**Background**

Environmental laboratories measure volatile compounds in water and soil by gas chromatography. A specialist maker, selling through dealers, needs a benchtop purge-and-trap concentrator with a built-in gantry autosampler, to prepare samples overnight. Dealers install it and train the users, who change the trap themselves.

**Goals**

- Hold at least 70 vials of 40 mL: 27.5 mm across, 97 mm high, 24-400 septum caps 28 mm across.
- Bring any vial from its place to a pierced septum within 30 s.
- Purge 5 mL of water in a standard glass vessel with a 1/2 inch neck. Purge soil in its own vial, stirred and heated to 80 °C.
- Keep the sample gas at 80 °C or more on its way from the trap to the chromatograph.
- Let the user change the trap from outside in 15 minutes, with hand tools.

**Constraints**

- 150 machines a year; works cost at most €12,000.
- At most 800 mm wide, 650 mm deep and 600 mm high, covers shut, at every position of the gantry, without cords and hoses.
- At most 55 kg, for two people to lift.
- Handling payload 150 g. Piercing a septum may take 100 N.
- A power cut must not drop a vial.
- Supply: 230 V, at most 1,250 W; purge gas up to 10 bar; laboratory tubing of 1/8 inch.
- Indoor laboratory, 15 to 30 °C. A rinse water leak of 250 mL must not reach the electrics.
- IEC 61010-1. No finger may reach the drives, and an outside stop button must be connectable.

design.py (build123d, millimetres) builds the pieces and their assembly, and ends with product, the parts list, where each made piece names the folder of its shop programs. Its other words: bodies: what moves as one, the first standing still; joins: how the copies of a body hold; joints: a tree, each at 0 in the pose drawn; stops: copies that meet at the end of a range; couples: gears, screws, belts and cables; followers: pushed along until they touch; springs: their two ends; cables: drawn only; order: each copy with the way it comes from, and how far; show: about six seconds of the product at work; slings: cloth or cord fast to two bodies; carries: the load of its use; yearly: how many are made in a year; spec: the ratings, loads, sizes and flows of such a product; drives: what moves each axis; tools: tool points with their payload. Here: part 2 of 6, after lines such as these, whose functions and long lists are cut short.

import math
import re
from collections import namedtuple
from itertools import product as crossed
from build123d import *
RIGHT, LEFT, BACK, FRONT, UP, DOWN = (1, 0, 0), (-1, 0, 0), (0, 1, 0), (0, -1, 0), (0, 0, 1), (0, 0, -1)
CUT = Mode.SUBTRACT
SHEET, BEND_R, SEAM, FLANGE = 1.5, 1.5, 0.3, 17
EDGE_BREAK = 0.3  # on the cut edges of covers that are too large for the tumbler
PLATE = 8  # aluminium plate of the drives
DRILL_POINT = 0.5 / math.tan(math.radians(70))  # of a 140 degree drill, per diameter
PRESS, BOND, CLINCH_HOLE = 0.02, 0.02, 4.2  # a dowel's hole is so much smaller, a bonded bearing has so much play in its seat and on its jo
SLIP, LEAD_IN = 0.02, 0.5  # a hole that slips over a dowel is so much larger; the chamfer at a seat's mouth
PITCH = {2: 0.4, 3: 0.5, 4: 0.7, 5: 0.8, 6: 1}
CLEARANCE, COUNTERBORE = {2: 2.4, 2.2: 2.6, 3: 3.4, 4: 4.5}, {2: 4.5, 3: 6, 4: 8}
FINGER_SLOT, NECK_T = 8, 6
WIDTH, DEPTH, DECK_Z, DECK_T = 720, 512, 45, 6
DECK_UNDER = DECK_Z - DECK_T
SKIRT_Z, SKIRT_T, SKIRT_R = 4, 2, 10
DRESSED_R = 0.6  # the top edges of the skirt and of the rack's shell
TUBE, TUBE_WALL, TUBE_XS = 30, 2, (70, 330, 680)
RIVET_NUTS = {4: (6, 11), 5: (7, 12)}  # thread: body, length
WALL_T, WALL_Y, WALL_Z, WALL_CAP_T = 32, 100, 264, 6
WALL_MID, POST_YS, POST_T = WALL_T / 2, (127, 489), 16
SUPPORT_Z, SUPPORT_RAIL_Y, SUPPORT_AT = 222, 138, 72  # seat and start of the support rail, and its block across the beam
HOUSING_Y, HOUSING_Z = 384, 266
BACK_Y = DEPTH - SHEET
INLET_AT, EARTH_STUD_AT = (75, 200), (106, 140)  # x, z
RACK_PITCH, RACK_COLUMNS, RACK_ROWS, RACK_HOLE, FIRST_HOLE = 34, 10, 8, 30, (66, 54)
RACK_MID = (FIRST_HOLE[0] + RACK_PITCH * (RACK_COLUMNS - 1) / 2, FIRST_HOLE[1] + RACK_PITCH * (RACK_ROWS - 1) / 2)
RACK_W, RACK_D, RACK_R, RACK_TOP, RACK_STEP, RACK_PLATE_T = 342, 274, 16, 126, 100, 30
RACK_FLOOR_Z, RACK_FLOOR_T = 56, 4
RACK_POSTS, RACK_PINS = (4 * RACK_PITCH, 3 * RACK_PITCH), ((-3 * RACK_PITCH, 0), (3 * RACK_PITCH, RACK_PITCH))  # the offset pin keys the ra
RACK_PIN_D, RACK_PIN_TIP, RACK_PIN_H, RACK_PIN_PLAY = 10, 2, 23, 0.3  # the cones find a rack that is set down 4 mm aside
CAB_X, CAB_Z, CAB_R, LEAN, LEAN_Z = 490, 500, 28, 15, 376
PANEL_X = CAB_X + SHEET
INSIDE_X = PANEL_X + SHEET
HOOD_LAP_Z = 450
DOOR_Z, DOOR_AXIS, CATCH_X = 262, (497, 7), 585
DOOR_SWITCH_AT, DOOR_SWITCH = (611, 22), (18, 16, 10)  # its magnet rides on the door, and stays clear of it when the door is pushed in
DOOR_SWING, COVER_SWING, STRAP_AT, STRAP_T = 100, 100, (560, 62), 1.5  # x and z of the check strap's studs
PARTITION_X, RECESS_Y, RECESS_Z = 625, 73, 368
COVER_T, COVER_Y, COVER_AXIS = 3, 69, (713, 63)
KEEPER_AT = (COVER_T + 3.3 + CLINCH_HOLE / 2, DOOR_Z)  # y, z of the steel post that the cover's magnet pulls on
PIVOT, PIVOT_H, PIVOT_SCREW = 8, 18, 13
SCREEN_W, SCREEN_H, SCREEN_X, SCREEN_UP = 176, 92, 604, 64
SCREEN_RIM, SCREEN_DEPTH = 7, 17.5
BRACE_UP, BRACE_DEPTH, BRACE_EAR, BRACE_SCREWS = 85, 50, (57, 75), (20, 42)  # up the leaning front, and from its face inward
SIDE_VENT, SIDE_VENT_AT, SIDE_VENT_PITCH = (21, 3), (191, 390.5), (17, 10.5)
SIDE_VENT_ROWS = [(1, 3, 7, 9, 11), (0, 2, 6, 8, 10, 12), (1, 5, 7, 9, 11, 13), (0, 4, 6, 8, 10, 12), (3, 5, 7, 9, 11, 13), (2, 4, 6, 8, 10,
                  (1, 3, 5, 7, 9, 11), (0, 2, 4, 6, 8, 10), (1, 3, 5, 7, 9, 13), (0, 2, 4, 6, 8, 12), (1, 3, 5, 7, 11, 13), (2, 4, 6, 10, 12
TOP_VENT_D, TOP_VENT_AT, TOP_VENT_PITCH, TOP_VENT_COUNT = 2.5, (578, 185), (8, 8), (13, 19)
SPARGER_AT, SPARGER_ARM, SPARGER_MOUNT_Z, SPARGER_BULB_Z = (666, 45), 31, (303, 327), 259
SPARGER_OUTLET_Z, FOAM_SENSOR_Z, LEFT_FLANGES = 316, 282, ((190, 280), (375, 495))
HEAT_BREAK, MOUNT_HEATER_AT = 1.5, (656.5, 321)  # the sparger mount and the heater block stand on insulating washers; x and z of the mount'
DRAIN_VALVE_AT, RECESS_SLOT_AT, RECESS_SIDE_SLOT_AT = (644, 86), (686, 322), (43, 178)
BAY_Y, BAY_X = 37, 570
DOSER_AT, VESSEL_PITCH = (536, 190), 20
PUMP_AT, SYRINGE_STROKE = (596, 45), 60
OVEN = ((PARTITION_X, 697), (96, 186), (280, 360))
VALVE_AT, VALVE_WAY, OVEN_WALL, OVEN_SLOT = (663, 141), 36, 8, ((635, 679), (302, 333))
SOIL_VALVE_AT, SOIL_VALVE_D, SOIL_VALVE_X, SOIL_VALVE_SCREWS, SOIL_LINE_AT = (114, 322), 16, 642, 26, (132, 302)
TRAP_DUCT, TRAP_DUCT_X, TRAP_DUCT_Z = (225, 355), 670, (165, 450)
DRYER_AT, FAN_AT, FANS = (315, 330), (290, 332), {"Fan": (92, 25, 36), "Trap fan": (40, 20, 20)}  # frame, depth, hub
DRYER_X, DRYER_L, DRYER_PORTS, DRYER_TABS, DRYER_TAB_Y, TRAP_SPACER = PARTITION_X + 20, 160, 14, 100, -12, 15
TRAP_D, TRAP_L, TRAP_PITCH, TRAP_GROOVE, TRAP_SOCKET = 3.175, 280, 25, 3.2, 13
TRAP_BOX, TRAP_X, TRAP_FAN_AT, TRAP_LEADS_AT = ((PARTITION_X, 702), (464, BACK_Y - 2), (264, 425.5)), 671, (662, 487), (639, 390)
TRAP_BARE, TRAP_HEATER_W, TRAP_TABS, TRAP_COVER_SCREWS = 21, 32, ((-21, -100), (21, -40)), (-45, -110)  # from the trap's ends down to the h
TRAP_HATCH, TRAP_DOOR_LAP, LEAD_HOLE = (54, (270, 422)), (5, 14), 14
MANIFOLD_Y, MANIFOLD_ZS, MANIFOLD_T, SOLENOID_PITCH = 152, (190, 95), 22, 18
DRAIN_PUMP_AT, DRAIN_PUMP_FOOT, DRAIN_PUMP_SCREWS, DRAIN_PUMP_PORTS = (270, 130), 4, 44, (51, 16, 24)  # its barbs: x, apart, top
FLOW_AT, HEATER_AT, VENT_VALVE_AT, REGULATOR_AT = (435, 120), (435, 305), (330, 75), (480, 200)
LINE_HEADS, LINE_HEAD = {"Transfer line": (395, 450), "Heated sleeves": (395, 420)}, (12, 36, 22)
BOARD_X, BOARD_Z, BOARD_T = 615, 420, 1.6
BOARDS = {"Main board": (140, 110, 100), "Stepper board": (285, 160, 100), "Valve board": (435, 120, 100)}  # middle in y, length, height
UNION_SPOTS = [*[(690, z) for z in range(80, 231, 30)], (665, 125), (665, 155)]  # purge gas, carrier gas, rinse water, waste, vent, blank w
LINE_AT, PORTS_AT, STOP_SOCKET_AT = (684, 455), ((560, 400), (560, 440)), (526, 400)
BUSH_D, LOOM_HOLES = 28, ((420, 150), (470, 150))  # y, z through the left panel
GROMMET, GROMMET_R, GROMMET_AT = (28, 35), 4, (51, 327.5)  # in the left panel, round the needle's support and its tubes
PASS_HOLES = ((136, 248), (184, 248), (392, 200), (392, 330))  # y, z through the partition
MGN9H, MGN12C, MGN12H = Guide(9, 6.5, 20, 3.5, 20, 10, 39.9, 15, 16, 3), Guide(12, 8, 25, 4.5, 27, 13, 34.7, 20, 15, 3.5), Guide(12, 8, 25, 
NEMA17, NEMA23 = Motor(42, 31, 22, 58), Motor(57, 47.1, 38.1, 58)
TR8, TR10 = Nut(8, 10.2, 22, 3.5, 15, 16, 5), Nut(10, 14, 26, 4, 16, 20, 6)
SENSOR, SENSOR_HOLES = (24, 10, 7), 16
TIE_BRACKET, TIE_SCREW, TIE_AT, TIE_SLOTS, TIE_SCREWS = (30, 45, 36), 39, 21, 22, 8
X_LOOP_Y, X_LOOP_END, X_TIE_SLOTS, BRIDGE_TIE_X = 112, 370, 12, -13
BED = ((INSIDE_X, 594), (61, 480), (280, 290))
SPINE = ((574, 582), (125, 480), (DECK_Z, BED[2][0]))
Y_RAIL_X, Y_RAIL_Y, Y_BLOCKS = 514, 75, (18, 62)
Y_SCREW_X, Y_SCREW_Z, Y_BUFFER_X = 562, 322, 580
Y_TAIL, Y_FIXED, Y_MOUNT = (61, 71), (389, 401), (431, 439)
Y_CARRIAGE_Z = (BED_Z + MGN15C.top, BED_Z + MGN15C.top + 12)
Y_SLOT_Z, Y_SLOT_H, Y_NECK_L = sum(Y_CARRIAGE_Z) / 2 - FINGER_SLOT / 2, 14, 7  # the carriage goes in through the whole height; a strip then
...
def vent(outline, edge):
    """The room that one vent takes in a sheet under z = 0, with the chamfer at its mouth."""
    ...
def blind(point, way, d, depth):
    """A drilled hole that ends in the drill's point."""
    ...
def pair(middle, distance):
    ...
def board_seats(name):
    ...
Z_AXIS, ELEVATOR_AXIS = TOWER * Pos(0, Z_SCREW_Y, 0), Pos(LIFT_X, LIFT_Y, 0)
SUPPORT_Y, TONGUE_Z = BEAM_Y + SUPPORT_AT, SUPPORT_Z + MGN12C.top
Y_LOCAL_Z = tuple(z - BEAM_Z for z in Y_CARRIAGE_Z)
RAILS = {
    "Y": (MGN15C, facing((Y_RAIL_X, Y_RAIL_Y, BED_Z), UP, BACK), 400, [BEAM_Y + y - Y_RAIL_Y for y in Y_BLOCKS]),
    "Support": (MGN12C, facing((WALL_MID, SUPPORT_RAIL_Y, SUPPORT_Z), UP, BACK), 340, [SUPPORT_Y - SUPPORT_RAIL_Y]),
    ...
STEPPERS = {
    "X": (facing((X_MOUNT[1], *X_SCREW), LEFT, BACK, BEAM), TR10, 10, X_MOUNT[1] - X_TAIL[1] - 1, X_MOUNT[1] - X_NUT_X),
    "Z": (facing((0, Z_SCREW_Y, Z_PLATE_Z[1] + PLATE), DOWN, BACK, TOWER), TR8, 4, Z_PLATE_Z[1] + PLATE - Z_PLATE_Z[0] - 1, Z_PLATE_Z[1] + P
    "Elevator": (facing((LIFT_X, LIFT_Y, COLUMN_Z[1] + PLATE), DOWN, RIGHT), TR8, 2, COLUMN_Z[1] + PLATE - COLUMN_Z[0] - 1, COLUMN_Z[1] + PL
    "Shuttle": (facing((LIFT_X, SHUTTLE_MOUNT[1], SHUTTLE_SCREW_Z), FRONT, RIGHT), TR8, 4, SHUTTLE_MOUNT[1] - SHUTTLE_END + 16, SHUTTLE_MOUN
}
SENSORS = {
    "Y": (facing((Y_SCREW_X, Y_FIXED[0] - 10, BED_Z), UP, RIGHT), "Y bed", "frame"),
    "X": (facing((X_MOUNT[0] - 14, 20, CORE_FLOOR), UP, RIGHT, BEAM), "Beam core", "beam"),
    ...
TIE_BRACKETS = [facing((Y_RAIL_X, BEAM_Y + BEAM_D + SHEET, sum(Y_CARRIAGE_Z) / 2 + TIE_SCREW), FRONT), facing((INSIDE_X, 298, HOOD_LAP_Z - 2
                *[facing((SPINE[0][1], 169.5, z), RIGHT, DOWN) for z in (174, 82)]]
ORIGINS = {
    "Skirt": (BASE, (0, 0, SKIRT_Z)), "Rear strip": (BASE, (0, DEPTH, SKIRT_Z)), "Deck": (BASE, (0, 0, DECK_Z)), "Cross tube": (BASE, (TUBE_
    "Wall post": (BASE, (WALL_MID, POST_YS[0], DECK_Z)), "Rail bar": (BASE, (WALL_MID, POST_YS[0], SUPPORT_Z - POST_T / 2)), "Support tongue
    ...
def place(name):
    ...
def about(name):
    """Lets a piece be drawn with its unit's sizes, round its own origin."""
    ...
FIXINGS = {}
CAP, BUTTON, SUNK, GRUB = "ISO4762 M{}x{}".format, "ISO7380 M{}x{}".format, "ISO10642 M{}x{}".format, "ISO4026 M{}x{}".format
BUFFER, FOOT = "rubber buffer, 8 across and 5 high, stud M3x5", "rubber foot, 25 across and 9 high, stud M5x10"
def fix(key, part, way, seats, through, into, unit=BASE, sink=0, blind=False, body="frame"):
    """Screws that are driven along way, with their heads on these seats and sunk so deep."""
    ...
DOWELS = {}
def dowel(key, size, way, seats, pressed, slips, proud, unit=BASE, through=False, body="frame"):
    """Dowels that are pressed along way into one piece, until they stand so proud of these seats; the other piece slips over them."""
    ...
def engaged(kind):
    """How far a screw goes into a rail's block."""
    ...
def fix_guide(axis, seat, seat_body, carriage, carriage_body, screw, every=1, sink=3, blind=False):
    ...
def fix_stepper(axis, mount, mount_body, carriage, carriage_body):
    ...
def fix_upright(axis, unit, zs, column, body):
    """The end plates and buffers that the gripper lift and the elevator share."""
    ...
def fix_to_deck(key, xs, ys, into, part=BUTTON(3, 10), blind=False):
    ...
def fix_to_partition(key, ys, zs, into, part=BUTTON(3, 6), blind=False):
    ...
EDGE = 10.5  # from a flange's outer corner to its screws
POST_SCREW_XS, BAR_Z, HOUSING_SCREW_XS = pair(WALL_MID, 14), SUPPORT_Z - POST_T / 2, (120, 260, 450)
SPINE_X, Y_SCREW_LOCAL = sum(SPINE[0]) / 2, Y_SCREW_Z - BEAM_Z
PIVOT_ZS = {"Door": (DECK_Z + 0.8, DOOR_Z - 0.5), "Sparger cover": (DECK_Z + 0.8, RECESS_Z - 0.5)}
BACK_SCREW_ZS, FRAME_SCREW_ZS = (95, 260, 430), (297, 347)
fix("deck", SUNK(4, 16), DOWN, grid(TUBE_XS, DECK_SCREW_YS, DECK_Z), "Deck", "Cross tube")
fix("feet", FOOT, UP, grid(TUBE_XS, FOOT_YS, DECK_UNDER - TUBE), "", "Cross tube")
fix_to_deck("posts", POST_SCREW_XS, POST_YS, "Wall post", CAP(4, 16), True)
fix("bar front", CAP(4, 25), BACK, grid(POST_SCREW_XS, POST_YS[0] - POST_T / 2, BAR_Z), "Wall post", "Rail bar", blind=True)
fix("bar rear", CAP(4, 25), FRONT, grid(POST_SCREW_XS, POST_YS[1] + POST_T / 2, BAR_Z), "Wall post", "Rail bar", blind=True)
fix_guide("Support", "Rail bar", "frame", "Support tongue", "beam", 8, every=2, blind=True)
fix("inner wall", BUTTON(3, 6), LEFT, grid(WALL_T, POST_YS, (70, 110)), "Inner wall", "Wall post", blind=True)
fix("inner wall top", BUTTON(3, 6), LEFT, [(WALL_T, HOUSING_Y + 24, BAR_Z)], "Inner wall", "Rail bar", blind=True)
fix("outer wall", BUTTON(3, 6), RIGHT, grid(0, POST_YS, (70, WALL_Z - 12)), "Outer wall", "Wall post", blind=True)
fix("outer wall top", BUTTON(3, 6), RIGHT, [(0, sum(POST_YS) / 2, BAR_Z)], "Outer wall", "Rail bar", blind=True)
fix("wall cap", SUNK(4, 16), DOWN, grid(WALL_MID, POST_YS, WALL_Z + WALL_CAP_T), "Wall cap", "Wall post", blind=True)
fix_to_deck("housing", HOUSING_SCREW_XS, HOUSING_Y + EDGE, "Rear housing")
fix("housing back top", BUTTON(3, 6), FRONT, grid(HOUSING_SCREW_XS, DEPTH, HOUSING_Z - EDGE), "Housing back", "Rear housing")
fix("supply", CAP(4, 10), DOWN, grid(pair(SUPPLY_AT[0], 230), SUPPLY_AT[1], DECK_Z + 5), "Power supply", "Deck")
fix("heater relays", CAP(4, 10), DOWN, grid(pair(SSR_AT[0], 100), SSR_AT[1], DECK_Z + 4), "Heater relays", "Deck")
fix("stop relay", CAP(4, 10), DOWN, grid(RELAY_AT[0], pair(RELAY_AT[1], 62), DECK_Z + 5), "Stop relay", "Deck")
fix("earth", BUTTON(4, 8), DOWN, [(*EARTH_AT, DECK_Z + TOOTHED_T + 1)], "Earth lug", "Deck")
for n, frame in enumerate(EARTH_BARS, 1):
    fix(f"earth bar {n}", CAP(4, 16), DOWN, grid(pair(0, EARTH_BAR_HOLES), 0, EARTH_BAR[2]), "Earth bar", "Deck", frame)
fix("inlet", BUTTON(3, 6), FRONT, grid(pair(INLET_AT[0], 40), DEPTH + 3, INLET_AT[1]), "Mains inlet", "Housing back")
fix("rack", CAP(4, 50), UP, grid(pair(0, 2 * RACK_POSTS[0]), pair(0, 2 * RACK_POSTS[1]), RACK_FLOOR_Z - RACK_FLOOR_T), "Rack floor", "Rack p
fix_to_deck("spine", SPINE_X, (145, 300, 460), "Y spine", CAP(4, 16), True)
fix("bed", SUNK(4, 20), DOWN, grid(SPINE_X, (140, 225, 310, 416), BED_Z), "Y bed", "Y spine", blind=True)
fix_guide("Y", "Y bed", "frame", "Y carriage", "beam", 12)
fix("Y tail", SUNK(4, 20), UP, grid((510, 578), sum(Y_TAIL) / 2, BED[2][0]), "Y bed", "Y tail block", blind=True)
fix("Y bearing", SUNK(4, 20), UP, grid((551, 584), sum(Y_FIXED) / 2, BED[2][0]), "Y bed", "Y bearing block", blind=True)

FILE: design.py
fix("Y mount", SUNK(4, 20), UP, grid(pair(Y_SCREW_X, 34), sum(Y_MOUNT) / 2, BED[2][0]), "Y bed", "Y motor mount", blind=True)
fix("retainer", CAP(3, 8), FRONT, grid(Y_SCREW_X, Y_FIXED[1] + 2, pair(Y_SCREW_Z, 32)), "Bearing retainer", "Y bearing block")
fix("Y motor", CAP(4, 12), FRONT, grid(pair(Y_SCREW_X, NEMA23.holes), Y_MOUNT[1] + 5, pair(Y_SCREW_Z, NEMA23.holes)), "Y motor", "Y motor mount")
fix("coupling", GRUB(4, 6), DOWN, grid(Y_SCREW_X, (Y_FIXED[1] + 7.5, Y_FIXED[1] + 23.5), Y_SCREW_Z + 9.5), "", "Coupling", sink=1.5, body="Y rotor")
fix("Y front buffer", BUFFER, FRONT, [(Y_BUFFER_X, Y_TAIL[1], Y_SCREW_Z)], "", "Y tail block")
fix("Y rear buffer", BUFFER, BACK, [(Y_BUFFER_X, Y_FIXED[0], Y_SCREW_Z)], "", "Y bearing block", blind=True)
fix("Y nut", CAP(3, 12), BACK, grid(Y_SCREW_X, -PLATE, pair(Y_SCREW_LOCAL, TR10.circle)), "Y nut bracket", "Y nut", BEAM, body="beam")
fix("Y bracket", CAP(4, 16), BACK, grid((Y_RAIL_X, 537), -PLATE, sum(Y_LOCAL_Z) / 2), "Y nut bracket", "Y carriage", BEAM, blind=True, body="beam")

# Beam
fix("Y carriage", SUNK(4, 20), RIGHT, grid(BEAM_X[1], (*Y_BLOCKS, BEAM_D / 2), sum(Y_LOCAL_Z) / 2), "Right end plate", "Y carriage", BEAM, blind=True, body="beam")
fix("right end", SUNK(4, 16), LEFT, grid(BEAM_X[1] + PLATE, CORE_SCREW_Y, CORE_WEBS), "Right end plate", "Beam core", BEAM, blind=True, body="beam")
fix("left end", SUNK(4, 16), RIGHT, grid(BEAM_X[0] - END_T, CORE_SCREW_Y, CORE_WEBS), "Left end plate", "Beam core", BEAM, blind=True, body="beam")
fix("hanger", SUNK(4, 16), RIGHT, grid(BEAM_X[0] - END_T, pair(SUPPORT_Y, 28), TONGUE_Z + PLATE / 2), "Left end plate", "Support tongue", blind=True, body="beam")
fix_guide("X", "Beam core", "beam", "X carriage", "tower", 30, sink=23)
fix_stepper("X", "X motor mount", "beam", "X nut bracket", "tower")
fix("X bracket", CAP(4, 20), RIGHT, grid(TOWER_X + X_BRACKET[0], (17, 32), X_RAIL_Z), "X nut bracket", "X carriage", BEAM, blind=True, body="tower")
fix("X mount", SUNK(4, 12), UP, grid(sum(X_MOUNT) / 2, pair(X_SCREW[0], 14), 0), "Beam core", "X motor mount", BEAM, blind=True, body="beam")
fix("X tail", SUNK(4, 12), UP, grid(sum(X_TAIL) / 2, pair(X_SCREW[0], 14), 0), "Beam core", "X tail block", BEAM, blind=True, body="beam")
fix("X left buffer", BUFFER, LEFT, [(X_TAIL[1], X_SCREW[0], X_BUFFER_Z)], "", "X tail block", BEAM, blind=True, body="beam")
fix("X right buffer", BUFFER, RIGHT, [(X_MOUNT[0], X_SCREW[0], X_BUFFER_Z)], "", "X motor mount", BEAM, body="beam")
fix("upper cover", BUTTON(3, 6), FRONT, grid(BEAM_SCREW_XS, BEAM_D, CORE_WEBS[2]), "Upper cover", "Beam core", BEAM, blind=True, body="beam")
fix("lower cover", BUTTON(3, 6), UP, grid(BEAM_SCREW_XS, 9.5, 0), "Lower cover", "Beam core", BEAM, body="beam")
fix("duct", BUTTON(3, 6), UP, grid(BEAM_SCREW_XS, BEAM_D + 8, 0), "Cable duct", "Beam core", BEAM, body="beam")

# Tower and gripper
fix("Z plate", CAP(4, 10), BACK, grid(pair(0, 40), Z_FACE + 4.4, (345, 359)), "Z plate", "X carriage", TOWER, 4.4, body="tower")
fix_guide("Z", "Z plate", "tower", "Z carriage", "gripper", 8, every=2, sink=2.5)
fix_stepper("Z", "Motor plate", "tower", "Z carriage", "gripper")
fix_upright("Z", Z_AXIS, Z_PLATE_Z, "Z plate", "tower")
fix("bridge", BUTTON(3, 6), FRONT, grid(pair(0, 22), Z_FACE + PLATE + SHEET, BRIDGE_Z - 11), "Cable bridge", "Z plate", TOWER, body="tower")
fix("tower board", BUTTON(3, 6), DOWN, [(x, TOWER_BOARD_Y + y, BRIDGE_Z + 10 + BOARD_T) for x, y in TOWER_BOARD_SCREWS], "", "", TOWER, body="tower")
for side, way in (("left", RIGHT), ("right", LEFT)):
    for (y, z), into in zip(SHELL_SCREWS, ("Motor plate", "Z plate")):
        fix(f"shell {side} {into}", SUNK(2, 6), way, [(-way[0] * TOWER_R, y, z)], "Tower shell", into, TOWER, blind=True, body="tower")
fix("tower cap", BUTTON(3, 10), FRONT, grid(pair(0, 2 * CAP_SCREW[0]), TOWER_REAR, CAP_SCREW[1]), "Tower cap", "Cap bar", TOWER, body="tower")
fix("light board", "TAPPING 2.2x6.5", FRONT, grid(0, LIGHT_BOARD_Y + BOARD_T, LIGHT_SCREW_ZS), "", "Light holder", TOWER, body="tower")
fix("gripper", CAP(3, 16), FRONT, grid(pair(0, 24), GRIPPER_D / 2 + PLATE, sum(GRIPPER_Z) / 2), "Z carriage", "Gripper body", TOWER, blind=True, body="gripper")
fix("grip motor", CAP(2, 6), UP, grid(pair(0, 12), 0, GRIPPER_Z[0] + 2.2), "Gripper body", "Grip motor", TOWER, 2.2, body="gripper")
fix("cam", GRUB(3, 6), BACK, [(0, -7, sum(CAM_Z) / 2)], "", "Jaw cam", TOWER, 6, body="cam")

# Shuttle, elevator, holder and needle
fix_guide("Shuttle", "Deck", "frame", "Shuttle carriage", "shuttle", 8)
fix_stepper("Shuttle", "Shuttle motor mount", "frame", "Shuttle carriage", "shuttle")
fix_to_deck("shuttle mount", pair(LIFT_X, 20), sum(SHUTTLE_MOUNT) / 2, "Shuttle motor mount", CAP(4, 16), True)
fix("shuttle rear buffer", BUFFER, BACK, [(LIFT_X, SHUTTLE_MOUNT[0], SHUTTLE_SCREW_Z + 18)], "", "Shuttle motor mount")
fix("shuttle front buffer", BUFFER, FRONT, [(LIFT_X, BAY_Y, COLUMN_Z[1] + PLATE / 2)], "", "Bay panel")
fix("column", CAP(4, 12), BACK, grid(pair(LIFT_X, 38), COLUMN_FACE + 4, (100, 118)), "Elevator column", "Shuttle carriage", sink=4, body="shuttle")
fix_guide("Elevator", "Elevator column", "shuttle", "Elevator carriage", "elevator", 8)
fix_stepper("Elevator", "Motor plate", "shuttle", "Elevator carriage", "elevator")
fix_upright("Elevator", ELEVATOR_AXIS, COLUMN_Z, "Elevator column", "shuttle")
fix("shutter", BUTTON(3, 16), RIGHT, grid(SHUTTER_X, COLUMN_FACE + PLATE / 2, SHUTTER_SCREW_ZS), "Shutter", "Elevator column", blind=True, body="shuttle")
fix("arm", CAP(4, 16), FRONT, grid(STATION_X + ARM_END - ARM_T / 2, BLADE[1], pair(sum(BLADE_Z) / 2, 16)), "Elevator carriage", "Elevator arm", blind=True, body="elevator")
dowel("arm", (4, 12), FRONT, grid(STATION_X + ARM_END - ARM_T / 2, BLADE[0], pair(sum(BLADE_Z) / 2, 36)), "Elevator arm", "Elevator carriage", NECK_T - 0.5, body="elevator")
dowel("heater block", (4, 12), BACK, [(x, -ARM_T / 2, z) for x, z in ARM_DOWELS], "Elevator arm", "Heater block", 6, STATION, body="elevator")
fix("heater block", CAP(4, 12), BACK, [(x, HEAT_BLOCK[1][0], z) for x, z in ARM_SCREWS], "Heater block", "Elevator arm", STATION, blind=True, body="elevator")
fix("holder", CAP(3, 16), LEFT, grid(HOLDER / 2 + 10, 13, (100, 140)), "Heater block", "Holder", STATION, 10, True, "elevator")
fix("stirrer", CAP(2, 10), UP, grid(pair(0, 16), 0, ARM_Z[0]), "Elevator arm", "Stirrer motor", STATION, body="elevator")
fix("hub", GRUB(3, 6), FRONT, [(0, 7, HUB_Z[0] + 3)], "", "Magnet hub", STATION, 4, body="stirrer")
fix("needle block", CAP(3, 20), RIGHT, grid(NEEDLE_BLOCK[0][0] + SUPPORT_SINK, sum(SUPPORT_BAR[0]) / 2, pair(sum(SUPPORT_BAR[1]) / 2, SUPPORT_SCREWS)), "Needle block", "Needle support", STATION, SUPPORT_SINK, True)
fix("needle support", CAP(4, 20), BACK, grid((503, 541), STATION_Y + SUPPORT_BAR[0][0], sum(SUPPORT_BAR[1]) / 2), "Needle support", "Y tail block")
dowel("needle block", (2.5, 8), RIGHT, grid(NEEDLE_BLOCK[0][1], pair(sum(SUPPORT_BAR[0]) / 2, 7.4), sum(SUPPORT_BAR[1]) / 2), "Needle support", "Needle block", 4, STATION)
dowel("needle support", (3, 12), BACK, grid((511, 533), Y_TAIL[0], sum(SUPPORT_BAR[1]) / 2), "Y tail block", "Needle support", 4, through=True)
fix("plugs", GRUB(3, 4), BACK, grid(0, NEEDLE_BLOCK[1][0], PORT_ZS), "", "Needle block", STATION, blind=True)
fix("yoke front", GRUB(3, 3), BACK, [(0, -ROD_Y - ROD_D / 2 - 3, YOKE_TOP - 5.5)], "", "Yoke", STATION, 2, body="stripper")
fix("yoke rear", GRUB(3, 3), FRONT, [(0, ROD_Y + ROD_D / 2 + 3, YOKE_TOP - 5.5)], "", "Yoke", STATION, 2, body="stripper")
for axis, (frame, seat, body) in SENSORS.items():
    fix(f"{axis} sensor", BUTTON(3, 12), DOWN, grid(pair(0, SENSOR_HOLES), 0, SENSOR[2]), "Optical sensor", seat, frame, body=body)
for key, frame, way, through, into, body in (("carriage", TIE_BRACKETS[0], UP, "Tie bracket", "Y carriage", "beam"), ("panel", TIE_BRACKETS[1] * Pos(0, 0, -SHEET), UP, "Left panel", "", "frame"),
                                             *[(f"spine {n}", TIE_BRACKETS[n + 1] * Pos(0, 0, SHEET), DOWN, "", "Y spine", "frame") for n in (1, 2)]):
    fix(f"{key} tie bracket", BUTTON(3, 6), way, grid(pair(0, TIE_SCREWS), -TIE_SCREW, 0), through, into, frame, blind=key == "carriage", body=body)

# Cabinet
fix_to_deck("left panel", PANEL_X + EDGE, [y for low, high in LEFT_FLANGES for y in (low + 15, high - 15)], "Left panel")
fix("bed edge", BUTTON(3, 10), RIGHT, grid(PANEL_X, (115, 275, 440), sum(BED[2]) / 2), "Left panel", "Y bed", blind=True)
fix("slot strip", BUTTON(3, 6), RIGHT, grid(PANEL_X, STRIP_SCREW_YS, Y_SLOT_Z + FINGER_SLOT + STRIP_H - 8), "Left panel", "Slot strip")
fix_to_deck("partition", PARTITION_X - EDGE, (140, 290, 470), "Partition")
fix_to_deck("sparger wall", (650, 705), RECESS_Y + EDGE, "Sparger wall")
fix_to_partition("sparger wall edge", RECESS_Y + EDGE, (140, 240, 340), "Sparger wall")
fix_to_deck("bay panel", (525, 555), BAY_Y - EDGE, "Bay panel")
fix("bay panel edge", BUTTON(3, 6), RIGHT, grid(PANEL_X, BAY_Y - EDGE, (100, 230)), "Left panel", "Bay panel")
fix("doser", CAP(3, 25), BACK, grid(pair(DOSER_AT[0], VESSEL_PITCH), BAY_Y - SHEET - 22, DOSER_AT[1] + 4), "Standard doser", "Bay panel")
fix("pump", CAP(4, 10), DOWN, grid(pair(PUMP_AT[0], 39), PUMP_AT[1] - 6, DECK_Z + 4), "Syringe pump", "Deck")
fix("catch", CAP(3, 10), DOWN, grid(pair(CATCH_X, 22), 24.5, DECK_Z + 4), "Door catch", "Deck")
fix("door switch", CAP(3, 16), DOWN, grid(pair(DOOR_SWITCH_AT[0], 11), DOOR_SWITCH_AT[1], DECK_Z + DOOR_SWITCH[2]), "Door switch", "Deck")
fix_to_partition("oven", pair(VALVE_AT[1], 60), (295, 345), "Oven box")
fix("oven lid front", BUTTON(3, 6), BACK, [(OVEN[0][1] - 9, OVEN[1][0] - SHEET, sum(OVEN[2]) / 2)], "Oven lid, Oven liner", "Oven box")
fix("oven lid rear", BUTTON(3, 6), FRONT, [(OVEN[0][1] - 9, OVEN[1][1] + SHEET, sum(OVEN[2]) / 2)], "Oven lid, Oven liner", "Oven box")
fix("valve", BUTTON(3, 6), DOWN, grid(VALVE_AT[0], pair(VALVE_AT[1], 56), OVEN[2][1] + 2), "Six-port valve, Oven liner", "Oven box")
fix("soil valve", BUTTON(3, 10), RIGHT, grid(-3, 0, pair(0, SOIL_VALVE_SCREWS)), "Soil valve, Partition, Oven liner", "Oven box", place("Soil valve"))
fix("Moisture trap", BUTTON(3, 20), LEFT, grid(TRAP_SPACER + SHEET, DRYER_TAB_Y, pair(0, DRYER_TABS)), "Moisture trap", "Partition", place("Moisture trap"))
fix("Trap heater", BUTTON(3, 20), FRONT, [(x, -TRAP_GROOVE / 2, z) for x, z in TRAP_TABS], "Trap heater", "Trap box", place("Trap heater"))
fix("heater cover", BUTTON(3, 8), FRONT, grid(0, TRAP_GROOVE / 2 + SHEET, TRAP_COVER_SCREWS), "Heater cover", "Trap heater", place("Trap heater"))
fix_to_partition("trap box", TRAP_FAN_AT[1], (280, 355), "Trap box")
fix("trap fan", CAP(3, 25), DOWN, [(side, side, FANS["Trap fan"][1]) for side in pair(0, 32)], "Trap fan, Trap box", "", place("Trap fan"))
fix("trap door", BUTTON(3, 6), FRONT, grid(TRAP_X, DEPTH + SHEET, (TRAP_HATCH[1][0] - 9, TRAP_HATCH[1][1] + 9)), "Trap door", "Cabinet back")
fix("drain pump", CAP(3, 8), LEFT, grid(DRAIN_PUMP_FOOT, pair(0, DRAIN_PUMP_SCREWS), 0), "Drain pump", "Partition", place("Drain pump"))
for name in LINE_HEADS:
    fix(name, CAP(3, 16), LEFT, grid(LINE_HEAD[0], pair(0, LINE_HEAD[1] - 10), 0), name, "Partition", place(name))
fix("trap duct", BUTTON(3, 6), LEFT, grid(PARTITION_X + SHEET, (TRAP_DUCT[0] - 9, TRAP_DUCT[1] + 9), (TRAP_DUCT_Z[0] + 15, TRAP_DUCT_Z[1] - 15)), "Trap duct", "Partition")
fix("fan", CAP(3, 30), LEFT, grid(TRAP_DUCT_X + 25, pair(FAN_AT[0], 82.5), pair(FAN_AT[1], 82.5)), "Fan", "Trap duct")
fix_to_partition("manifolds", pair(MANIFOLD_Y, 2 * SOLENOID_PITCH), [z - 11 for z in MANIFOLD_ZS], "Manifold", BUTTON(3, 10), True)
fix_to_partition("flow controller", pair(FLOW_AT[0], 50), FLOW_AT[1] - 35, "Flow controller")
fix_to_partition("regulator", pair(REGULATOR_AT[0], 18), REGULATOR_AT[1], "Pressure regulator")
fix_to_partition("water heater", HEATER_AT[0], pair(HEATER_AT[1], 100), "Water heater")
fix_to_partition("vent valve", pair(VENT_VALVE_AT[0], 18), VENT_VALVE_AT[1], "Vent valve")
fix("sparger mount", BUTTON(3, 10), FRONT, grid(pair(SPARGER_AT[0], 20), RECESS_Y + SHEET, SPARGER_MOUNT_Z[0] + 7), "Sparger wall", "Sparger mount", blind=True)
fix("drain valve", CAP(3, 25), BACK, grid(pair(DRAIN_VALVE_AT[0], 15), RECESS_Y - 20, pair(DRAIN_VALVE_AT[1], 27)), "Drain valve", "Sparger wall")
fix("boards", BUTTON(3, 6), RIGHT, [seat for name in BOARDS for seat in board_seats(name)], "", "")
fix("frame left", BUTTON(3, 6), RIGHT, grid(PANEL_X, SHEET + EDGE, FRAME_SCREW_ZS), "Left panel", "Panel frame")
fix("frame right", BUTTON(3, 6), LEFT, grid(PARTITION_X, SHEET + EDGE, FRAME_SCREW_ZS), "Partition", "Panel frame")
for key, z in (("door foot", PIVOT_ZS["Door"][0] + PIVOT_SCREW), ("door head", PIVOT_ZS["Door"][1] - PIVOT_SCREW)):
    fix(key, BUTTON(3, 6), RIGHT, [(PANEL_X, DOOR_AXIS[1], z)], "Door", "", body="door")
fix("brace left", BUTTON(3, 6), RIGHT, grid(PANEL_X - SCREEN_X, SHEET - EDGE, [-depth for depth in BRACE_SCREWS]), "Left panel", "Screen brace", place("Screen brace"))
fix("brace right", BUTTON(3, 6), LEFT, [(PARTITION_X + SHEET - SCREEN_X, SHEET - EDGE, -sum(BRACE_EAR) / 2)], "Screen brace", "Partition", place("Screen brace"))
fix("cover pivots", BUTTON(3, 10), LEFT, grid(WIDTH, COVER_AXIS[1], (PIVOT_ZS["Sparger cover"][0] + PIVOT_SCREW, PIVOT_ZS["Sparger cover"][1] - PIVOT_SCREW)), "Sparger cover", "", body="cover")
fix("hood lap", BUTTON(3, 6), RIGHT, grid(CAB_X, (80, 280, 480), HOOD_LAP_Z + EDGE), "Hood", "Left panel")
for x, into in ((PANEL_X + EDGE, "Left panel"), (PARTITION_X - SHEET + EDGE, "Partition"), (WIDTH - EDGE, "Hood")):
    fix(f"back {into}", BUTTON(3, 6), FRONT, grid(x, DEPTH, BACK_SCREW_ZS), "Cabinet back", into)
fix("ports", BUTTON(3, 6), FRONT, [(x, DEPTH + 1, port[1]) for port in PORTS_AT for x in pair(port[0], 25)], "Cabinet back", "")

CLINCHED = ("Rear housing", "Housing back", "Left panel", "Partition", "Trap duct", "Hood", "Sparger wall", "Bay panel", "Panel frame", "Oven box", "Screen brace",
            "Slot strip", "Trap box", "Cabinet back")  # thin sheet takes self-clinching nuts
BOUGHT_TAPPED = ("Pressure regulator", "Flow controller", "Water heater", "Vent valve", "Grip motor", "Stirrer motor", *[f"{axis} motor" for axis in STEPPERS])
# The two service covers stand on pins, so that all their screws are reached from outside
PANEL_PINS = {"Hood": [(WIDTH - EDGE, y) for y in (120, 290, 465)], "Housing back": [(x, DEPTH - EDGE) for x in HOUSING_SCREW_XS]}
# Flush self-clinching studs, each on a pad that is left bare of paint; the toothed washer lies under the lug, which leaves toward -x
FLANGE_TOP = DECK_Z + SHEET
EARTH_STUDS = {"Housing back": facing((EARTH_STUD_AT[0], BACK_Y, EARTH_STUD_AT[1]), FRONT, DOWN), "Rear housing": facing((350, HOUSING_Y + EDGE, FLANGE_TOP), UP, LEFT),
               "Left panel": facing((PANEL_X, 450, 78), LEFT, BACK), "Partition": facing((PARTITION_X - EDGE, 365, FLANGE_TOP), UP, FRONT),
               "Hood": facing((WIDTH - EDGE, 365, FLANGE_TOP), UP, FRONT), "Cabinet back": facing((596, BACK_Y, 72), FRONT, DOWN)}
# Weld studs, which leave the outer face unmarked
STRAP_STUDS = {"Door": facing((STRAP_AT[0], SHEET, STRAP_AT[1]), BACK), "Bay panel": facing((STRAP_AT[0], BAY_Y - SHEET, STRAP_AT[1]), FRONT)}


def thread_depth(fixing):
    """How far from its seat a fixing's thread is cut."""
    for axis, (kind, frame, length, blocks) in RAILS.items():
        if fixing.into == f"{axis} block":
            return fixing.length - engaged(kind) + kind.tapped
    if fixing.into in BOUGHT_TAPPED:
        return fixing.length + 0.6
    if fixing.part.startswith("ISO4026") and not fixing.blind:
        return fixing.length + 1
    return fixing.length + (1 if fixing.blind else 8)


def holes(name, beyond=0):
    """Cuts the clearance holes, counterbores, countersinks, tapped holes and dowel holes of all fixings that meet this piece."""
    to_unit, tools = ORIGINS[name][0].inverse(), []
    for f in FIXINGS.values():
        if name in f.through:
            clear = CLEARANCE[f.d]
            if f.part.startswith("ISO10642"):
                head = [(0, 0), (2.24 * f.d, 0), (clear, (clear - 2.24 * f.d) / 2)]
            else:
                head = [(0, f.sink), (COUNTERBORE[f.d], f.sink), (COUNTERBORE[f.d], 0), (clear, 0)] if f.sink else [(0, 0), (clear, 0)]
            profile = [*head, (clear, -f.length - beyond), (0, -f.length - beyond)]
        elif name == f.into and name in CLINCHED:
            profile = [(0, 0), (CLINCH_HOLE, 0), (CLINCH_HOLE, -f.length), (0, -f.length)]
        elif name == f.into == "Cross tube":  # for a countersunk rivet nut
            wall, body = -DECK_T * bool(f.through[0]), RIVET_NUTS[f.d][0]
            profile = [(0, wall), (body + 2, wall), (body, wall - 1), (body, wall - 2 * TUBE_WALL), (0, wall - 2 * TUBE_WALL)]
        elif name == f.into and f.part.startswith("TAPPING"):
            pilot = round(0.78 * f.d, 1)
            profile = [(0, 0), (pilot, 0), (pilot, -f.length - 0.5), (0, -f.length - 0.5)]
        elif name == f.into:
            top, depth = f.sink if f.part.startswith("ISO4026") else 0, thread_depth(f)
            profile = [(0, top), (f.d, top), (f.d, -depth), (0, -depth)]
            if f.blind:
                core, drilled = f.d - PITCH[f.d], depth + 3 * PITCH[f.d]
                profile[-1:] = [(core, -depth), (core, -drilled), (0, -drilled - DRILL_POINT * core)]
        else:
            continue
        tool = revolved(profile, Mode.PRIVATE)
        tools += [to_unit * frame * tool for frame in f.frames]
    for pins in DOWELS.values():
        for piece, d, depth, way in ((pins.pressed, pins.d - PRESS, pins.length - pins.proud + 0.5, -1), (pins.slips, pins.d + SLIP, pins.proud + 1, 1)):
            if name == piece:
                depth = 13 if pins.through else depth
                tool = revolved([(0, 0), (d, 0), (d, way * depth), (0, way * (depth + DRILL_POINT * d))], Mode.PRIVATE)
                tools += [to_unit * frame * tool for frame in pins.frames]
    if name in EARTH_STUDS:
        tools.append(to_unit * EARTH_STUDS[name] * revolved([(0, 0), (4, 0), (4, -SHEET), (0, -SHEET)], Mode.PRIVATE))
    add(tools, mode=CUT)


def tapped(name, reach=None):
    """The threads that fixings need in this piece, in its own coordinates; with reach, only their last so many mm."""
    found = []
    for f in FIXINGS.values():
        if name == f.into and name not in (*CLINCHED, "Cross tube") and not f.part.startswith("TAPPING"):
            top = reach - thread_depth(f) if reach else f.sink if f.part.startswith("ISO4026") else 0
            for frame in f.frames:
                ends = [(place(name).inverse() * frame * Pos(0, 0, z)).position for z in (top, -thread_depth(f))]
                found.append(thread(f.d, *ends))
    return found


def thread(d, start, end, pitch=None, male=False):
    return {"male": male, "d": d, "pitch": pitch or PITCH[d], "from": [round(v, 3) for v in start], "to": [round(v, 3) for v in end]}


# ---------------------------------------------------------------- Base

def make_skirt(edge_r=DRESSED_R):
    with BuildPart() as skirt, about("Skirt"):
        end = DEPTH - SKIRT_T
        strip("z", (SKIRT_Z, DECK_Z), [(0, end), (0, 0, SKIRT_R - SKIRT_T), (WIDTH, 0, SKIRT_T), (WIDTH, end)], SKIRT_T)
        dress(skirt, edge_r)
    return skirt.part


def make_rear_strip(edge=EDGE_BREAK):
    with BuildPart() as rear, about("Rear strip"):
        block((0, WIDTH), (DEPTH - SKIRT_T, DEPTH), (SKIRT_Z, DECK_Z))
        break_edges(rear, edge, BACK, FRONT)
    return rear.part

def make_cross_tube():
    with BuildPart() as tube, about("Cross tube"):
        span, middle = (SKIRT_T, DEPTH - SKIRT_T), DECK_UNDER - TUBE / 2
        block(around(TUBE_XS[0], TUBE), span, around(middle, TUBE), 2 * TUBE_WALL, "y")
        block(around(TUBE_XS[0], TUBE - 2 * TUBE_WALL), span, around(middle, TUBE - 2 * TUBE_WALL), TUBE_WALL, "y", CUT)
        holes("Cross tube")
    return tube.part


def make_deck(edge=EDGE_BREAK):
    with BuildPart() as deck, about("Deck"):
        inset = SKIRT_T + SEAM
        prism("z", (DECK_UNDER, DECK_Z), [(inset, inset, SKIRT_R - inset), (WIDTH - inset, inset, 3), (WIDTH - inset, DEPTH - inset, 3), (inset, DEPTH - inset, 3)])
        rounds("z", (DECK_UNDER, DECK_Z), 6 - PRESS, [(RACK_MID[0] + x, RACK_MID[1] + y) for x, y in RACK_PINS], CUT)
        rounds("z", (DECK_UNDER, DECK_Z), 4.2, [DOOR_AXIS, COVER_AXIS], CUT)
        rounds("z", (DECK_UNDER, DECK_Z), 4 - PRESS, [at for pins in PANEL_PINS.values() for at in pins], CUT)
        holes("Deck")
        break_edges(deck, edge, DOWN, UP)
    return deck.part


# ---------------------------------------------------------------- Left wall and rear housing

def make_wall_post():
    with BuildPart() as post, about("Wall post"):
        block((SHEET, WALL_T - SHEET), around(POST_YS[0], POST_T), (DECK_Z, WALL_Z))
        holes("Wall post")
    return post.part


def make_rail_bar():
    with BuildPart() as bar, about("Rail bar"):
        block((SHEET, WALL_T - SHEET), (POST_YS[0] + POST_T / 2, POST_YS[1] - POST_T / 2), (SUPPORT_Z - POST_T, SUPPORT_Z))
        holes("Rail bar")
    return bar.part


def make_inner_wall(edge=EDGE_BREAK):
    with BuildPart() as wall, about("Inner wall"):
        strip("z", (DECK_Z, WALL_Z), [(0, WALL_Y), (WALL_T, WALL_Y), (WALL_T, BACK_Y - SEAM)])
        break_edges(wall, edge, RIGHT, LEFT)
        holes("Inner wall")
    return wall.part


def make_outer_wall(edge=EDGE_BREAK):
    with BuildPart() as wall, about("Outer wall"):
        strip("z", (DECK_Z, WALL_Z), [(WALL_T, DEPTH), (0, DEPTH), (0, WALL_Y + SHEET + SEAM)])
        block((0, SHEET), (POST_YS[0] + 7, POST_YS[1] - 11), around(TONGUE_Z + PLATE / 2, FINGER_SLOT), 2, "x", CUT)
        break_edges(wall, edge, LEFT)
        holes("Outer wall")
    return wall.part


def make_wall_cap(edge=EDGE_BREAK):
    with BuildPart() as cap, about("Wall cap"):
        block((0, WALL_T), (WALL_Y, DEPTH), (WALL_Z, WALL_Z + WALL_CAP_T), 3)
        break_edges(cap, edge, UP, DOWN)
        holes("Wall cap")
    return cap.part


def make_rear_housing(edge=EDGE_BREAK):
    with BuildPart() as housing, about("Rear housing"):
        strip("x", (WALL_T, PANEL_X - SEAM), [(BACK_Y, HOUSING_Z - FLANGE), (BACK_Y, HOUSING_Z), (HOUSING_Y, HOUSING_Z), (HOUSING_Y, DECK_Z), (HOUSING_Y + FLANGE, DECK_Z)])
        break_edges(housing, edge, FRONT)
        holes("Rear housing")
    return housing.part


def make_housing_back(edge=EDGE_BREAK):
    with BuildPart() as back, about("Housing back"):
        block((WALL_T + SEAM, PANEL_X - SEAM), (BACK_Y, DEPTH), (DECK_Z, HOUSING_Z))
        flange("x", (WALL_T + 10, PANEL_X - 10), (DEPTH, DECK_Z), (0, 1), (-1, 0))
        rounds("z", (DECK_Z, FLANGE_TOP), CLEARANCE[4], PANEL_PINS["Housing back"], CUT)
        block(around(INLET_AT[0], 28), (BACK_Y, DEPTH), around(INLET_AT[1], 48), 2, "y", CUT)
        slots("y", (BACK_Y, DEPTH), 40, 4, [(x, z) for x in range(150, 460, 50) for z in (90, 102, 114, 196, 208, 220)])
        break_edges(back, edge, BACK)
        holes("Housing back")
    return back.part


# ---------------------------------------------------------------- Rack

def make_rack_plate():
    with BuildPart() as plate, about("Rack plate"):
        block(around(0, RACK_W), around(0, RACK_D), (RACK_TOP - RACK_PLATE_T, RACK_TOP), RACK_R)
        with Locations((0, 0, RACK_TOP)), GridLocations(RACK_PITCH, RACK_PITCH, RACK_COLUMNS, RACK_ROWS):
            revolved([(0, 0), (RACK_HOLE + 1, 0), (RACK_HOLE, -0.5), (RACK_HOLE, -RACK_PLATE_T), (0, -RACK_PLATE_T)], CUT)
        holes("Rack plate")
    return plate.part


def make_rack_shell(edge_r=DRESSED_R):
    with BuildPart() as shell, about("Rack shell"):
        x, y, r = RACK_W / 2 + SEAM + SHEET, RACK_D / 2 + SEAM + SHEET, RACK_R + SEAM
        strip("z", (DECK_Z, RACK_STEP), [(-0.1, y), (-x, y, r), (-x, -y, r), (x, -y, r), (x, y, r), (0.1, y)])
        dress(shell, edge_r)
    return shell.part


def make_rack_floor():
    with BuildPart() as floor, about("Rack floor"):
        span = (RACK_FLOOR_Z - RACK_FLOOR_T, RACK_FLOOR_Z)
        block(around(0, RACK_W + 2 * SEAM), around(0, RACK_D + 2 * SEAM), span, RACK_R + SEAM)
        rounds("z", span, RACK_PIN_D + RACK_PIN_PLAY, RACK_PINS[:1], CUT)
        slots("z", span, RACK_PIN_D + 3, RACK_PIN_D + RACK_PIN_PLAY, RACK_PINS[1:])
        holes("Rack floor")
    return floor.part


def make_rack_post():
    with BuildPart() as post:
        height = RACK_TOP - RACK_PLATE_T - RACK_FLOOR_Z
        rounds("z", (0, height), 10)
        rounds("z", (0, height), CLEARANCE[4], mode=CUT)
    return post.part


# ---------------------------------------------------------------- Cabinet covers

def make_hood(edge=EDGE_BREAK):
    slot, hole = vent(SlotOverall(*SIDE_VENT), edge), vent(Circle(TOP_VENT_D / 2), edge)
    with BuildPart() as hood, about("Hood"):
        r, side = CAB_R - SHEET, (WIDTH - SHEET, WIDTH)
        strip("y", (0, DEPTH), [(WIDTH, DECK_Z), (WIDTH, CAB_Z, r), (CAB_X, CAB_Z, r), (CAB_X, HOOD_LAP_Z)])
        prism("x", (CAB_X, WIDTH), [(0, LEAN_Z), (leaning_y(CAB_Z), CAB_Z), (0, CAB_Z)], CUT)
        block(side, (0, RECESS_Y - SHEET), (DECK_Z, RECESS_Z), mode=CUT)
        flange("y", (RECESS_Y + 25, DEPTH - 25), (WIDTH, DECK_Z), (0, 1), (-1, 0))
        rounds("z", (DECK_Z, FLANGE_TOP), CLEARANCE[4], PANEL_PINS["Hood"], CUT)
        flange("z", (DECK_Z + 25, HOOD_LAP_Z), (WIDTH, BACK_Y), (0, -1), (-1, 0))
        break_edges(hood, edge, RIGHT, LEFT)
        (y, z), (step_y, step_z) = SIDE_VENT_AT, SIDE_VENT_PITCH
        with Locations(*[facing((WIDTH, y + k * step_y, z - row * step_z), RIGHT) for row, places in enumerate(SIDE_VENT_ROWS) for k in places]):
            add(slot, mode=CUT)
        (x, y), (step_x, step_y), (columns, rows) = TOP_VENT_AT, TOP_VENT_PITCH, TOP_VENT_COUNT
        with Locations(*[(x + (i + k % 2 / 2) * step_x, y + k * step_y, CAB_Z) for i in range(columns) for k in range(rows)]):
            add(hole, mode=CUT)
        holes("Hood")
    return hood.part


def make_left_panel(edge=EDGE_BREAK):
    with BuildPart() as panel, about("Left panel"):
        web, top = (PANEL_X, INSIDE_X), CAB_Z - CAB_R
        prism("x", web, [(14.5, DECK_Z), (BACK_Y, DECK_Z), (BACK_Y, top), (leaning_y(top), top), (0, LEAN_Z), (0, DOOR_Z + SEAM), (14.5, DOOR_Z + SEAM)])
        block(web, WINDOW, WINDOW_Z, 2, "x", CUT)
        block(web, Y_SLOT, (Y_SLOT_Z, Y_SLOT_Z + Y_SLOT_H), 3, "x", CUT)
        block(web, *map(around, GROMMET_AT, GROMMET), GROMMET_R, "x", CUT)
        rounds("x", web, BUSH_D, LOOM_HOLES, CUT)
        for span in LEFT_FLANGES:
            flange("y", span, (PANEL_X, DECK_Z), (0, 1), (1, 0))
        flange("z", (DECK_Z + 10, HOOD_LAP_Z), (PANEL_X, BACK_Y), (0, -1), (1, 0))
        break_edges(panel, edge, LEFT)
        holes("Left panel")
    return panel.part


def make_slot_strip():
    with BuildPart() as cover, about("Slot strip"):
        low = Y_SLOT_Z + FINGER_SLOT
        block((INSIDE_X, INSIDE_X + SHEET), (Y_SLOT[0] - 4, Y_SLOT[1] + 10), (low, low + STRIP_H), 2, "x")
        holes("Slot strip")
    return cover.part


def make_front_panel(edge=EDGE_BREAK):
    with BuildPart() as panel, about("Front panel"):  # its seam runs on along the top, where the hood lifts off
        left, right, top, step = INSIDE_X, WIDTH - SHEET - SEAM, CAB_Z - SHEET - SEAM, PARTITION_X - SHEET
        strip("x", (left, right), [(leaning_y(top), top), (0, LEAN_Z, 25), (0, DOOR_Z + SEAM)])
        block((step, right), (0, SHEET), (DOOR_Z, RECESS_Z), mode=CUT)
        with Locations(LEANING):
            length, r = (top - LEAN_Z) / math.cos(math.radians(LEAN)), CAB_R - SHEET
            for side, way in ((left - SCREEN_X, 1), (right - SCREEN_X, -1)):
                prism("z", (-SHEET, 0), [(side, length - r - 1), (side, length, r), (side + way * (r + 1), length), (side + way * (r + 1), length + 1), (side - way, length + 1), (side - way, length - r - 1)], CUT)
            block(around(0, SCREEN_W + 2 * SEAM), around(SCREEN_UP, SCREEN_H + 2 * SEAM), (-SHEET, 0), 4, mode=CUT)
        break_edges(panel, edge, FRONT)
    return panel.part


def make_panel_frame():
    with BuildPart() as frame, about("Panel frame"):  # spot-welded behind the front panel
        left, right, low, top = INSIDE_X, PARTITION_X - SHEET, DOOR_Z + SEAM, RECESS_Z - 6
        block((left, right), (SHEET, 2 * SHEET), (low, top))
        block((left + 22, right - 22), (SHEET, 2 * SHEET), (low + 22, top - 16), 5, "y", CUT)
        flange("z", (low + 22, top), (left, SHEET), (1, 0), (0, 1))
        flange("z", (low + 22, top), (right, SHEET), (-1, 0), (0, 1))
        flange("x", (left, right), (SHEET, low), (0, 1), (1, 0), 12)
        rounds("z", (low, low + SHEET), 4.2, [DOOR_AXIS], CUT)
        holes("Panel frame")
    return frame.part


def make_screen_brace():
    with BuildPart() as brace:  # backs the leaning front and the display, from the left panel over the partition to the right edge
        left, step, right, (near, far) = INSIDE_X - SCREEN_X, PARTITION_X - SCREEN_X, WIDTH - SHEET - 2 - SCREEN_X, BRACE_EAR
        rim = SCREEN_W / 2 + SCREEN_RIM + 1
        prism("y", (0, SHEET), [(left, -SHEET), (-rim, -SHEET), (-rim, -SCREEN_DEPTH), (rim, -SCREEN_DEPTH), (rim, -SHEET), (right, -SHEET), (right, -BRACE_DEPTH + 20, 5),
                                (step + 25, -far, 5), (step, -far), (step, -near), (step + 6, -near), (step + 6, -BRACE_DEPTH), (left, -BRACE_DEPTH)])
        flange("z", (-BRACE_DEPTH, -12), (left, SHEET), (1, 0), (0, -1))
        flange("z", (-far, -near), (step, SHEET), (1, 0), (0, -1))
        holes("Screen brace")
    return brace.part


def make_pivot_block():
    with BuildPart() as pivot:
        block(around(0, PIVOT), around(0, PIVOT), (0, PIVOT_H))
        blind((0, 0, 0), UP, 4 - PRESS, 9)
        rounds("x", around(0, PIVOT), 3, [(0, PIVOT_SCREW)], CUT)
    return pivot.part


def make_door():
    with BuildPart() as door, about("Door"):
        right = PARTITION_X - SHEET - 0.5
        strip("z", (DECK_Z + 0.8, DOOR_Z - 0.5), [(PANEL_X, 11.5), (PANEL_X, 0), (right, 0), (right, 10)])
        rounds("y", (0, SHEET), 4, [(545, DECK_Z + 0.8)], CUT)
        holes("Door")
    return door.part


def make_sparger_cover():
    with BuildPart() as cover, about("Sparger cover"):
        strip("z", (DECK_Z + 0.8, RECESS_Z - 0.5), [(PARTITION_X - SHEET + SEAM, 0), (WIDTH, 0, COVER_T), (WIDTH, COVER_Y)], COVER_T)
        holes("Sparger cover")
    return cover.part


def make_partition():
    with BuildPart() as partition, about("Partition"):  # its front end is the recess's left wall
        web, top = (PARTITION_X - SHEET, PARTITION_X), CAB_Z - 5
        prism("x", web, [(COVER_T, DECK_Z), (BACK_Y, DECK_Z), (BACK_Y, top), (RECESS_Y, top), (RECESS_Y, RECESS_Z), (COVER_T, RECESS_Z)])
        slots("x", web, 58, 16, [RECESS_SIDE_SLOT_AT], 90)
        rounds("x", web, BUSH_D, PASS_HOLES, CUT)
        soil_openings(web)
        flange("y", (SPINE[1][0], DEPTH - 25), (web[1], DECK_Z), (0, 1), (-1, 0))  # on the dry side, so that the drip pan lies against the web
        flange("z", (DECK_Z + 10, top - 10), (web[0], BACK_Y), (0, -1), (1, 0))
        rounds("x", web, CLINCH_HOLE, [KEEPER_AT], CUT)
        for name in BOARDS:
            rounds("x", web, CLINCH_HOLE, [(y, z) for x, y, z in board_seats(name)], CUT)
        holes("Partition")
    return partition.part


def make_sparger_wall():
    with BuildPart() as wall, about("Sparger wall"):
        web = (RECESS_Y, RECESS_Y + SHEET)
        strip("x", (PARTITION_X, WIDTH - SHEET - SEAM), [(COVER_T, RECESS_Z), (RECESS_Y, RECESS_Z), (RECESS_Y, DECK_Z), (RECESS_Y + FLANGE, DECK_Z)])
        flange("z", (DECK_Z + 25, RECESS_Z - 12), (PARTITION_X, RECESS_Y), (1, 0), (0, 1))
        slots("y", web, 22, 9, [RECESS_SLOT_AT])
        rounds("y", web, 10, [(SPARGER_AT[0], SPARGER_OUTLET_Z), DRAIN_VALVE_AT], CUT)
        rounds("y", web, 6, [MOUNT_HEATER_AT], CUT)
        block(around(SPARGER_AT[0], 5.5), web, around(FOAM_SENSOR_Z, 9), 1, "y", CUT)  # for the foam sensor's plug
        rounds("z", (RECESS_Z, RECESS_Z + SHEET), 4.2, [COVER_AXIS], CUT)
        holes("Sparger wall")
    return wall.part


def make_cabinet_back(edge=EDGE_BREAK):
    with BuildPart() as back, about("Cabinet back"):
        web, top, right, r = (BACK_Y, DEPTH), CAB_Z - SHEET - SEAM, WIDTH - SHEET - SEAM, CAB_R - SHEET - SEAM
        prism("y", web, [(PANEL_X + SEAM, DECK_Z), (right, DECK_Z), (right, top, r), (PANEL_X + SEAM, top, r)])
        rounds("y", web, 8.5, UNION_SPOTS, CUT)
        block(around(TRAP_X, TRAP_HATCH[0]), web, TRAP_HATCH[1], 3, "y", CUT)
        rounds("y", web, 20.5, [LINE_AT], CUT)
        rounds("y", web, 16.5, [STOP_SOCKET_AT], CUT)
        for x, z in PORTS_AT:
            block(around(x, 19), web, around(z, 11), 2, "y", CUT)
        slots("y", web, 40, 4, [(x, z) for x in (540, 590) for z in range(90, 260, 12)])
        break_edges(back, edge, BACK)
        holes("Cabinet back")
    return back.part


def make_trap_door():
    with BuildPart() as door, about("Trap door"):  # the trap's cooling air leaves by its slots
        web, (width, (low, top)), (beside, beyond) = (DEPTH, DEPTH + SHEET), TRAP_HATCH, TRAP_DOOR_LAP
        block(around(TRAP_X, width + 2 * beside), web, (low - beyond, top + beyond), 3, "y")
        slots("y", web, 40, 4, [(TRAP_X, top - 6 - 8 * row) for row in range(6)])
        holes("Trap door")
    return door.part


# ---------------------------------------------------------------- Beam covers

def make_upper_cover(edge=EDGE_BREAK):
    with BuildPart() as cover, about("Upper cover"):
        strip("x", BEAM_X, [(BEAM_D, BEAM_H - 22), (BEAM_D, BEAM_H), (0, BEAM_H, BEAM_R - SHEET), (0, BEAM_SLOT[1])])
        break_edges(cover, edge, UP)
        holes("Upper cover")
    return cover.part


def make_lower_cover(edge=EDGE_BREAK):
    with BuildPart() as cover, about("Lower cover"):
        strip("x", BEAM_X, [(0, BEAM_SLOT[0]), (0, 0), (15.5, 0)])
        break_edges(cover, edge, FRONT)
        holes("Lower cover")
    return cover.part


def make_cable_duct(edge=EDGE_BREAK):
    with BuildPart() as duct, about("Cable duct"):
        (front, rear), r = DUCT_Y, DUCT_R - SHEET
        strip("x", BEAM_X, [(BEAM_D + 0.5, 0), (rear, 0), (rear, BEAM_H, r), (front, BEAM_H, r), (front, DUCT_LIP_Z)])
        slots("z", (0, SHEET), 6, 2.5, [(X_LOOP_END, y) for y in pair(X_LOOP_Y, X_TIE_SLOTS)])  # for a cable tie
        break_edges(duct, edge, BACK)
        holes("Cable duct")
    return duct.part


def end_outline(low):
    """The beam's and the duct's section from the rear bottom corner round to the front, with a notch between them down to low."""
    front, rear = DUCT_Y
    return [(rear, 0, 3), (rear, BEAM_H, DUCT_R), (front, BEAM_H, DUCT_R), (front, low, 4.5), (BEAM_D, low, 4.5), (BEAM_D, BEAM_H, 3), (0, BEAM_H, BEAM_R), (0, 0, 3)]


def make_left_end_plate():
    with BuildPart() as plate, about("Left end plate"):
        (a, b), low = around(SUPPORT_AT, 46), SUPPORT_Z + MGN12C.top - BEAM_Z - 4
        prism("x", (BEAM_X[0] - END_T, BEAM_X[0]), [*end_outline(DUCT_LIP_Z), (a, 0, 6), (a, low, 4), (b, low, 4), (b, 0, 6)])
        holes("Left end plate")
    return plate.part


def make_right_end_plate():
    with BuildPart() as plate, about("Right end plate"):
        span = (BEAM_X[1], BEAM_X[1] + PLATE)
        prism("x", span, end_outline(DUCT_LIP_Z))
        rounds("x", span, CORE_HOLE_D, [(BEAM_LOOM_Y, sum(Y_CARRIAGE_Z) / 2 - BEAM_Z)], CUT)
        holes("Right end plate")
    return plate.part


# ---------------------------------------------------------------- Tower covers

def tower_plan(half, rear, zs, mode=Mode.ADD):
    """The tower's round-nosed section."""
    with BuildSketch(workplane("z", zs[0])) as plan:
        Circle(half)
        Rectangle(2 * half, rear, align=(Align.CENTER, Align.MIN))
    push(plan, "z", zs, mode)
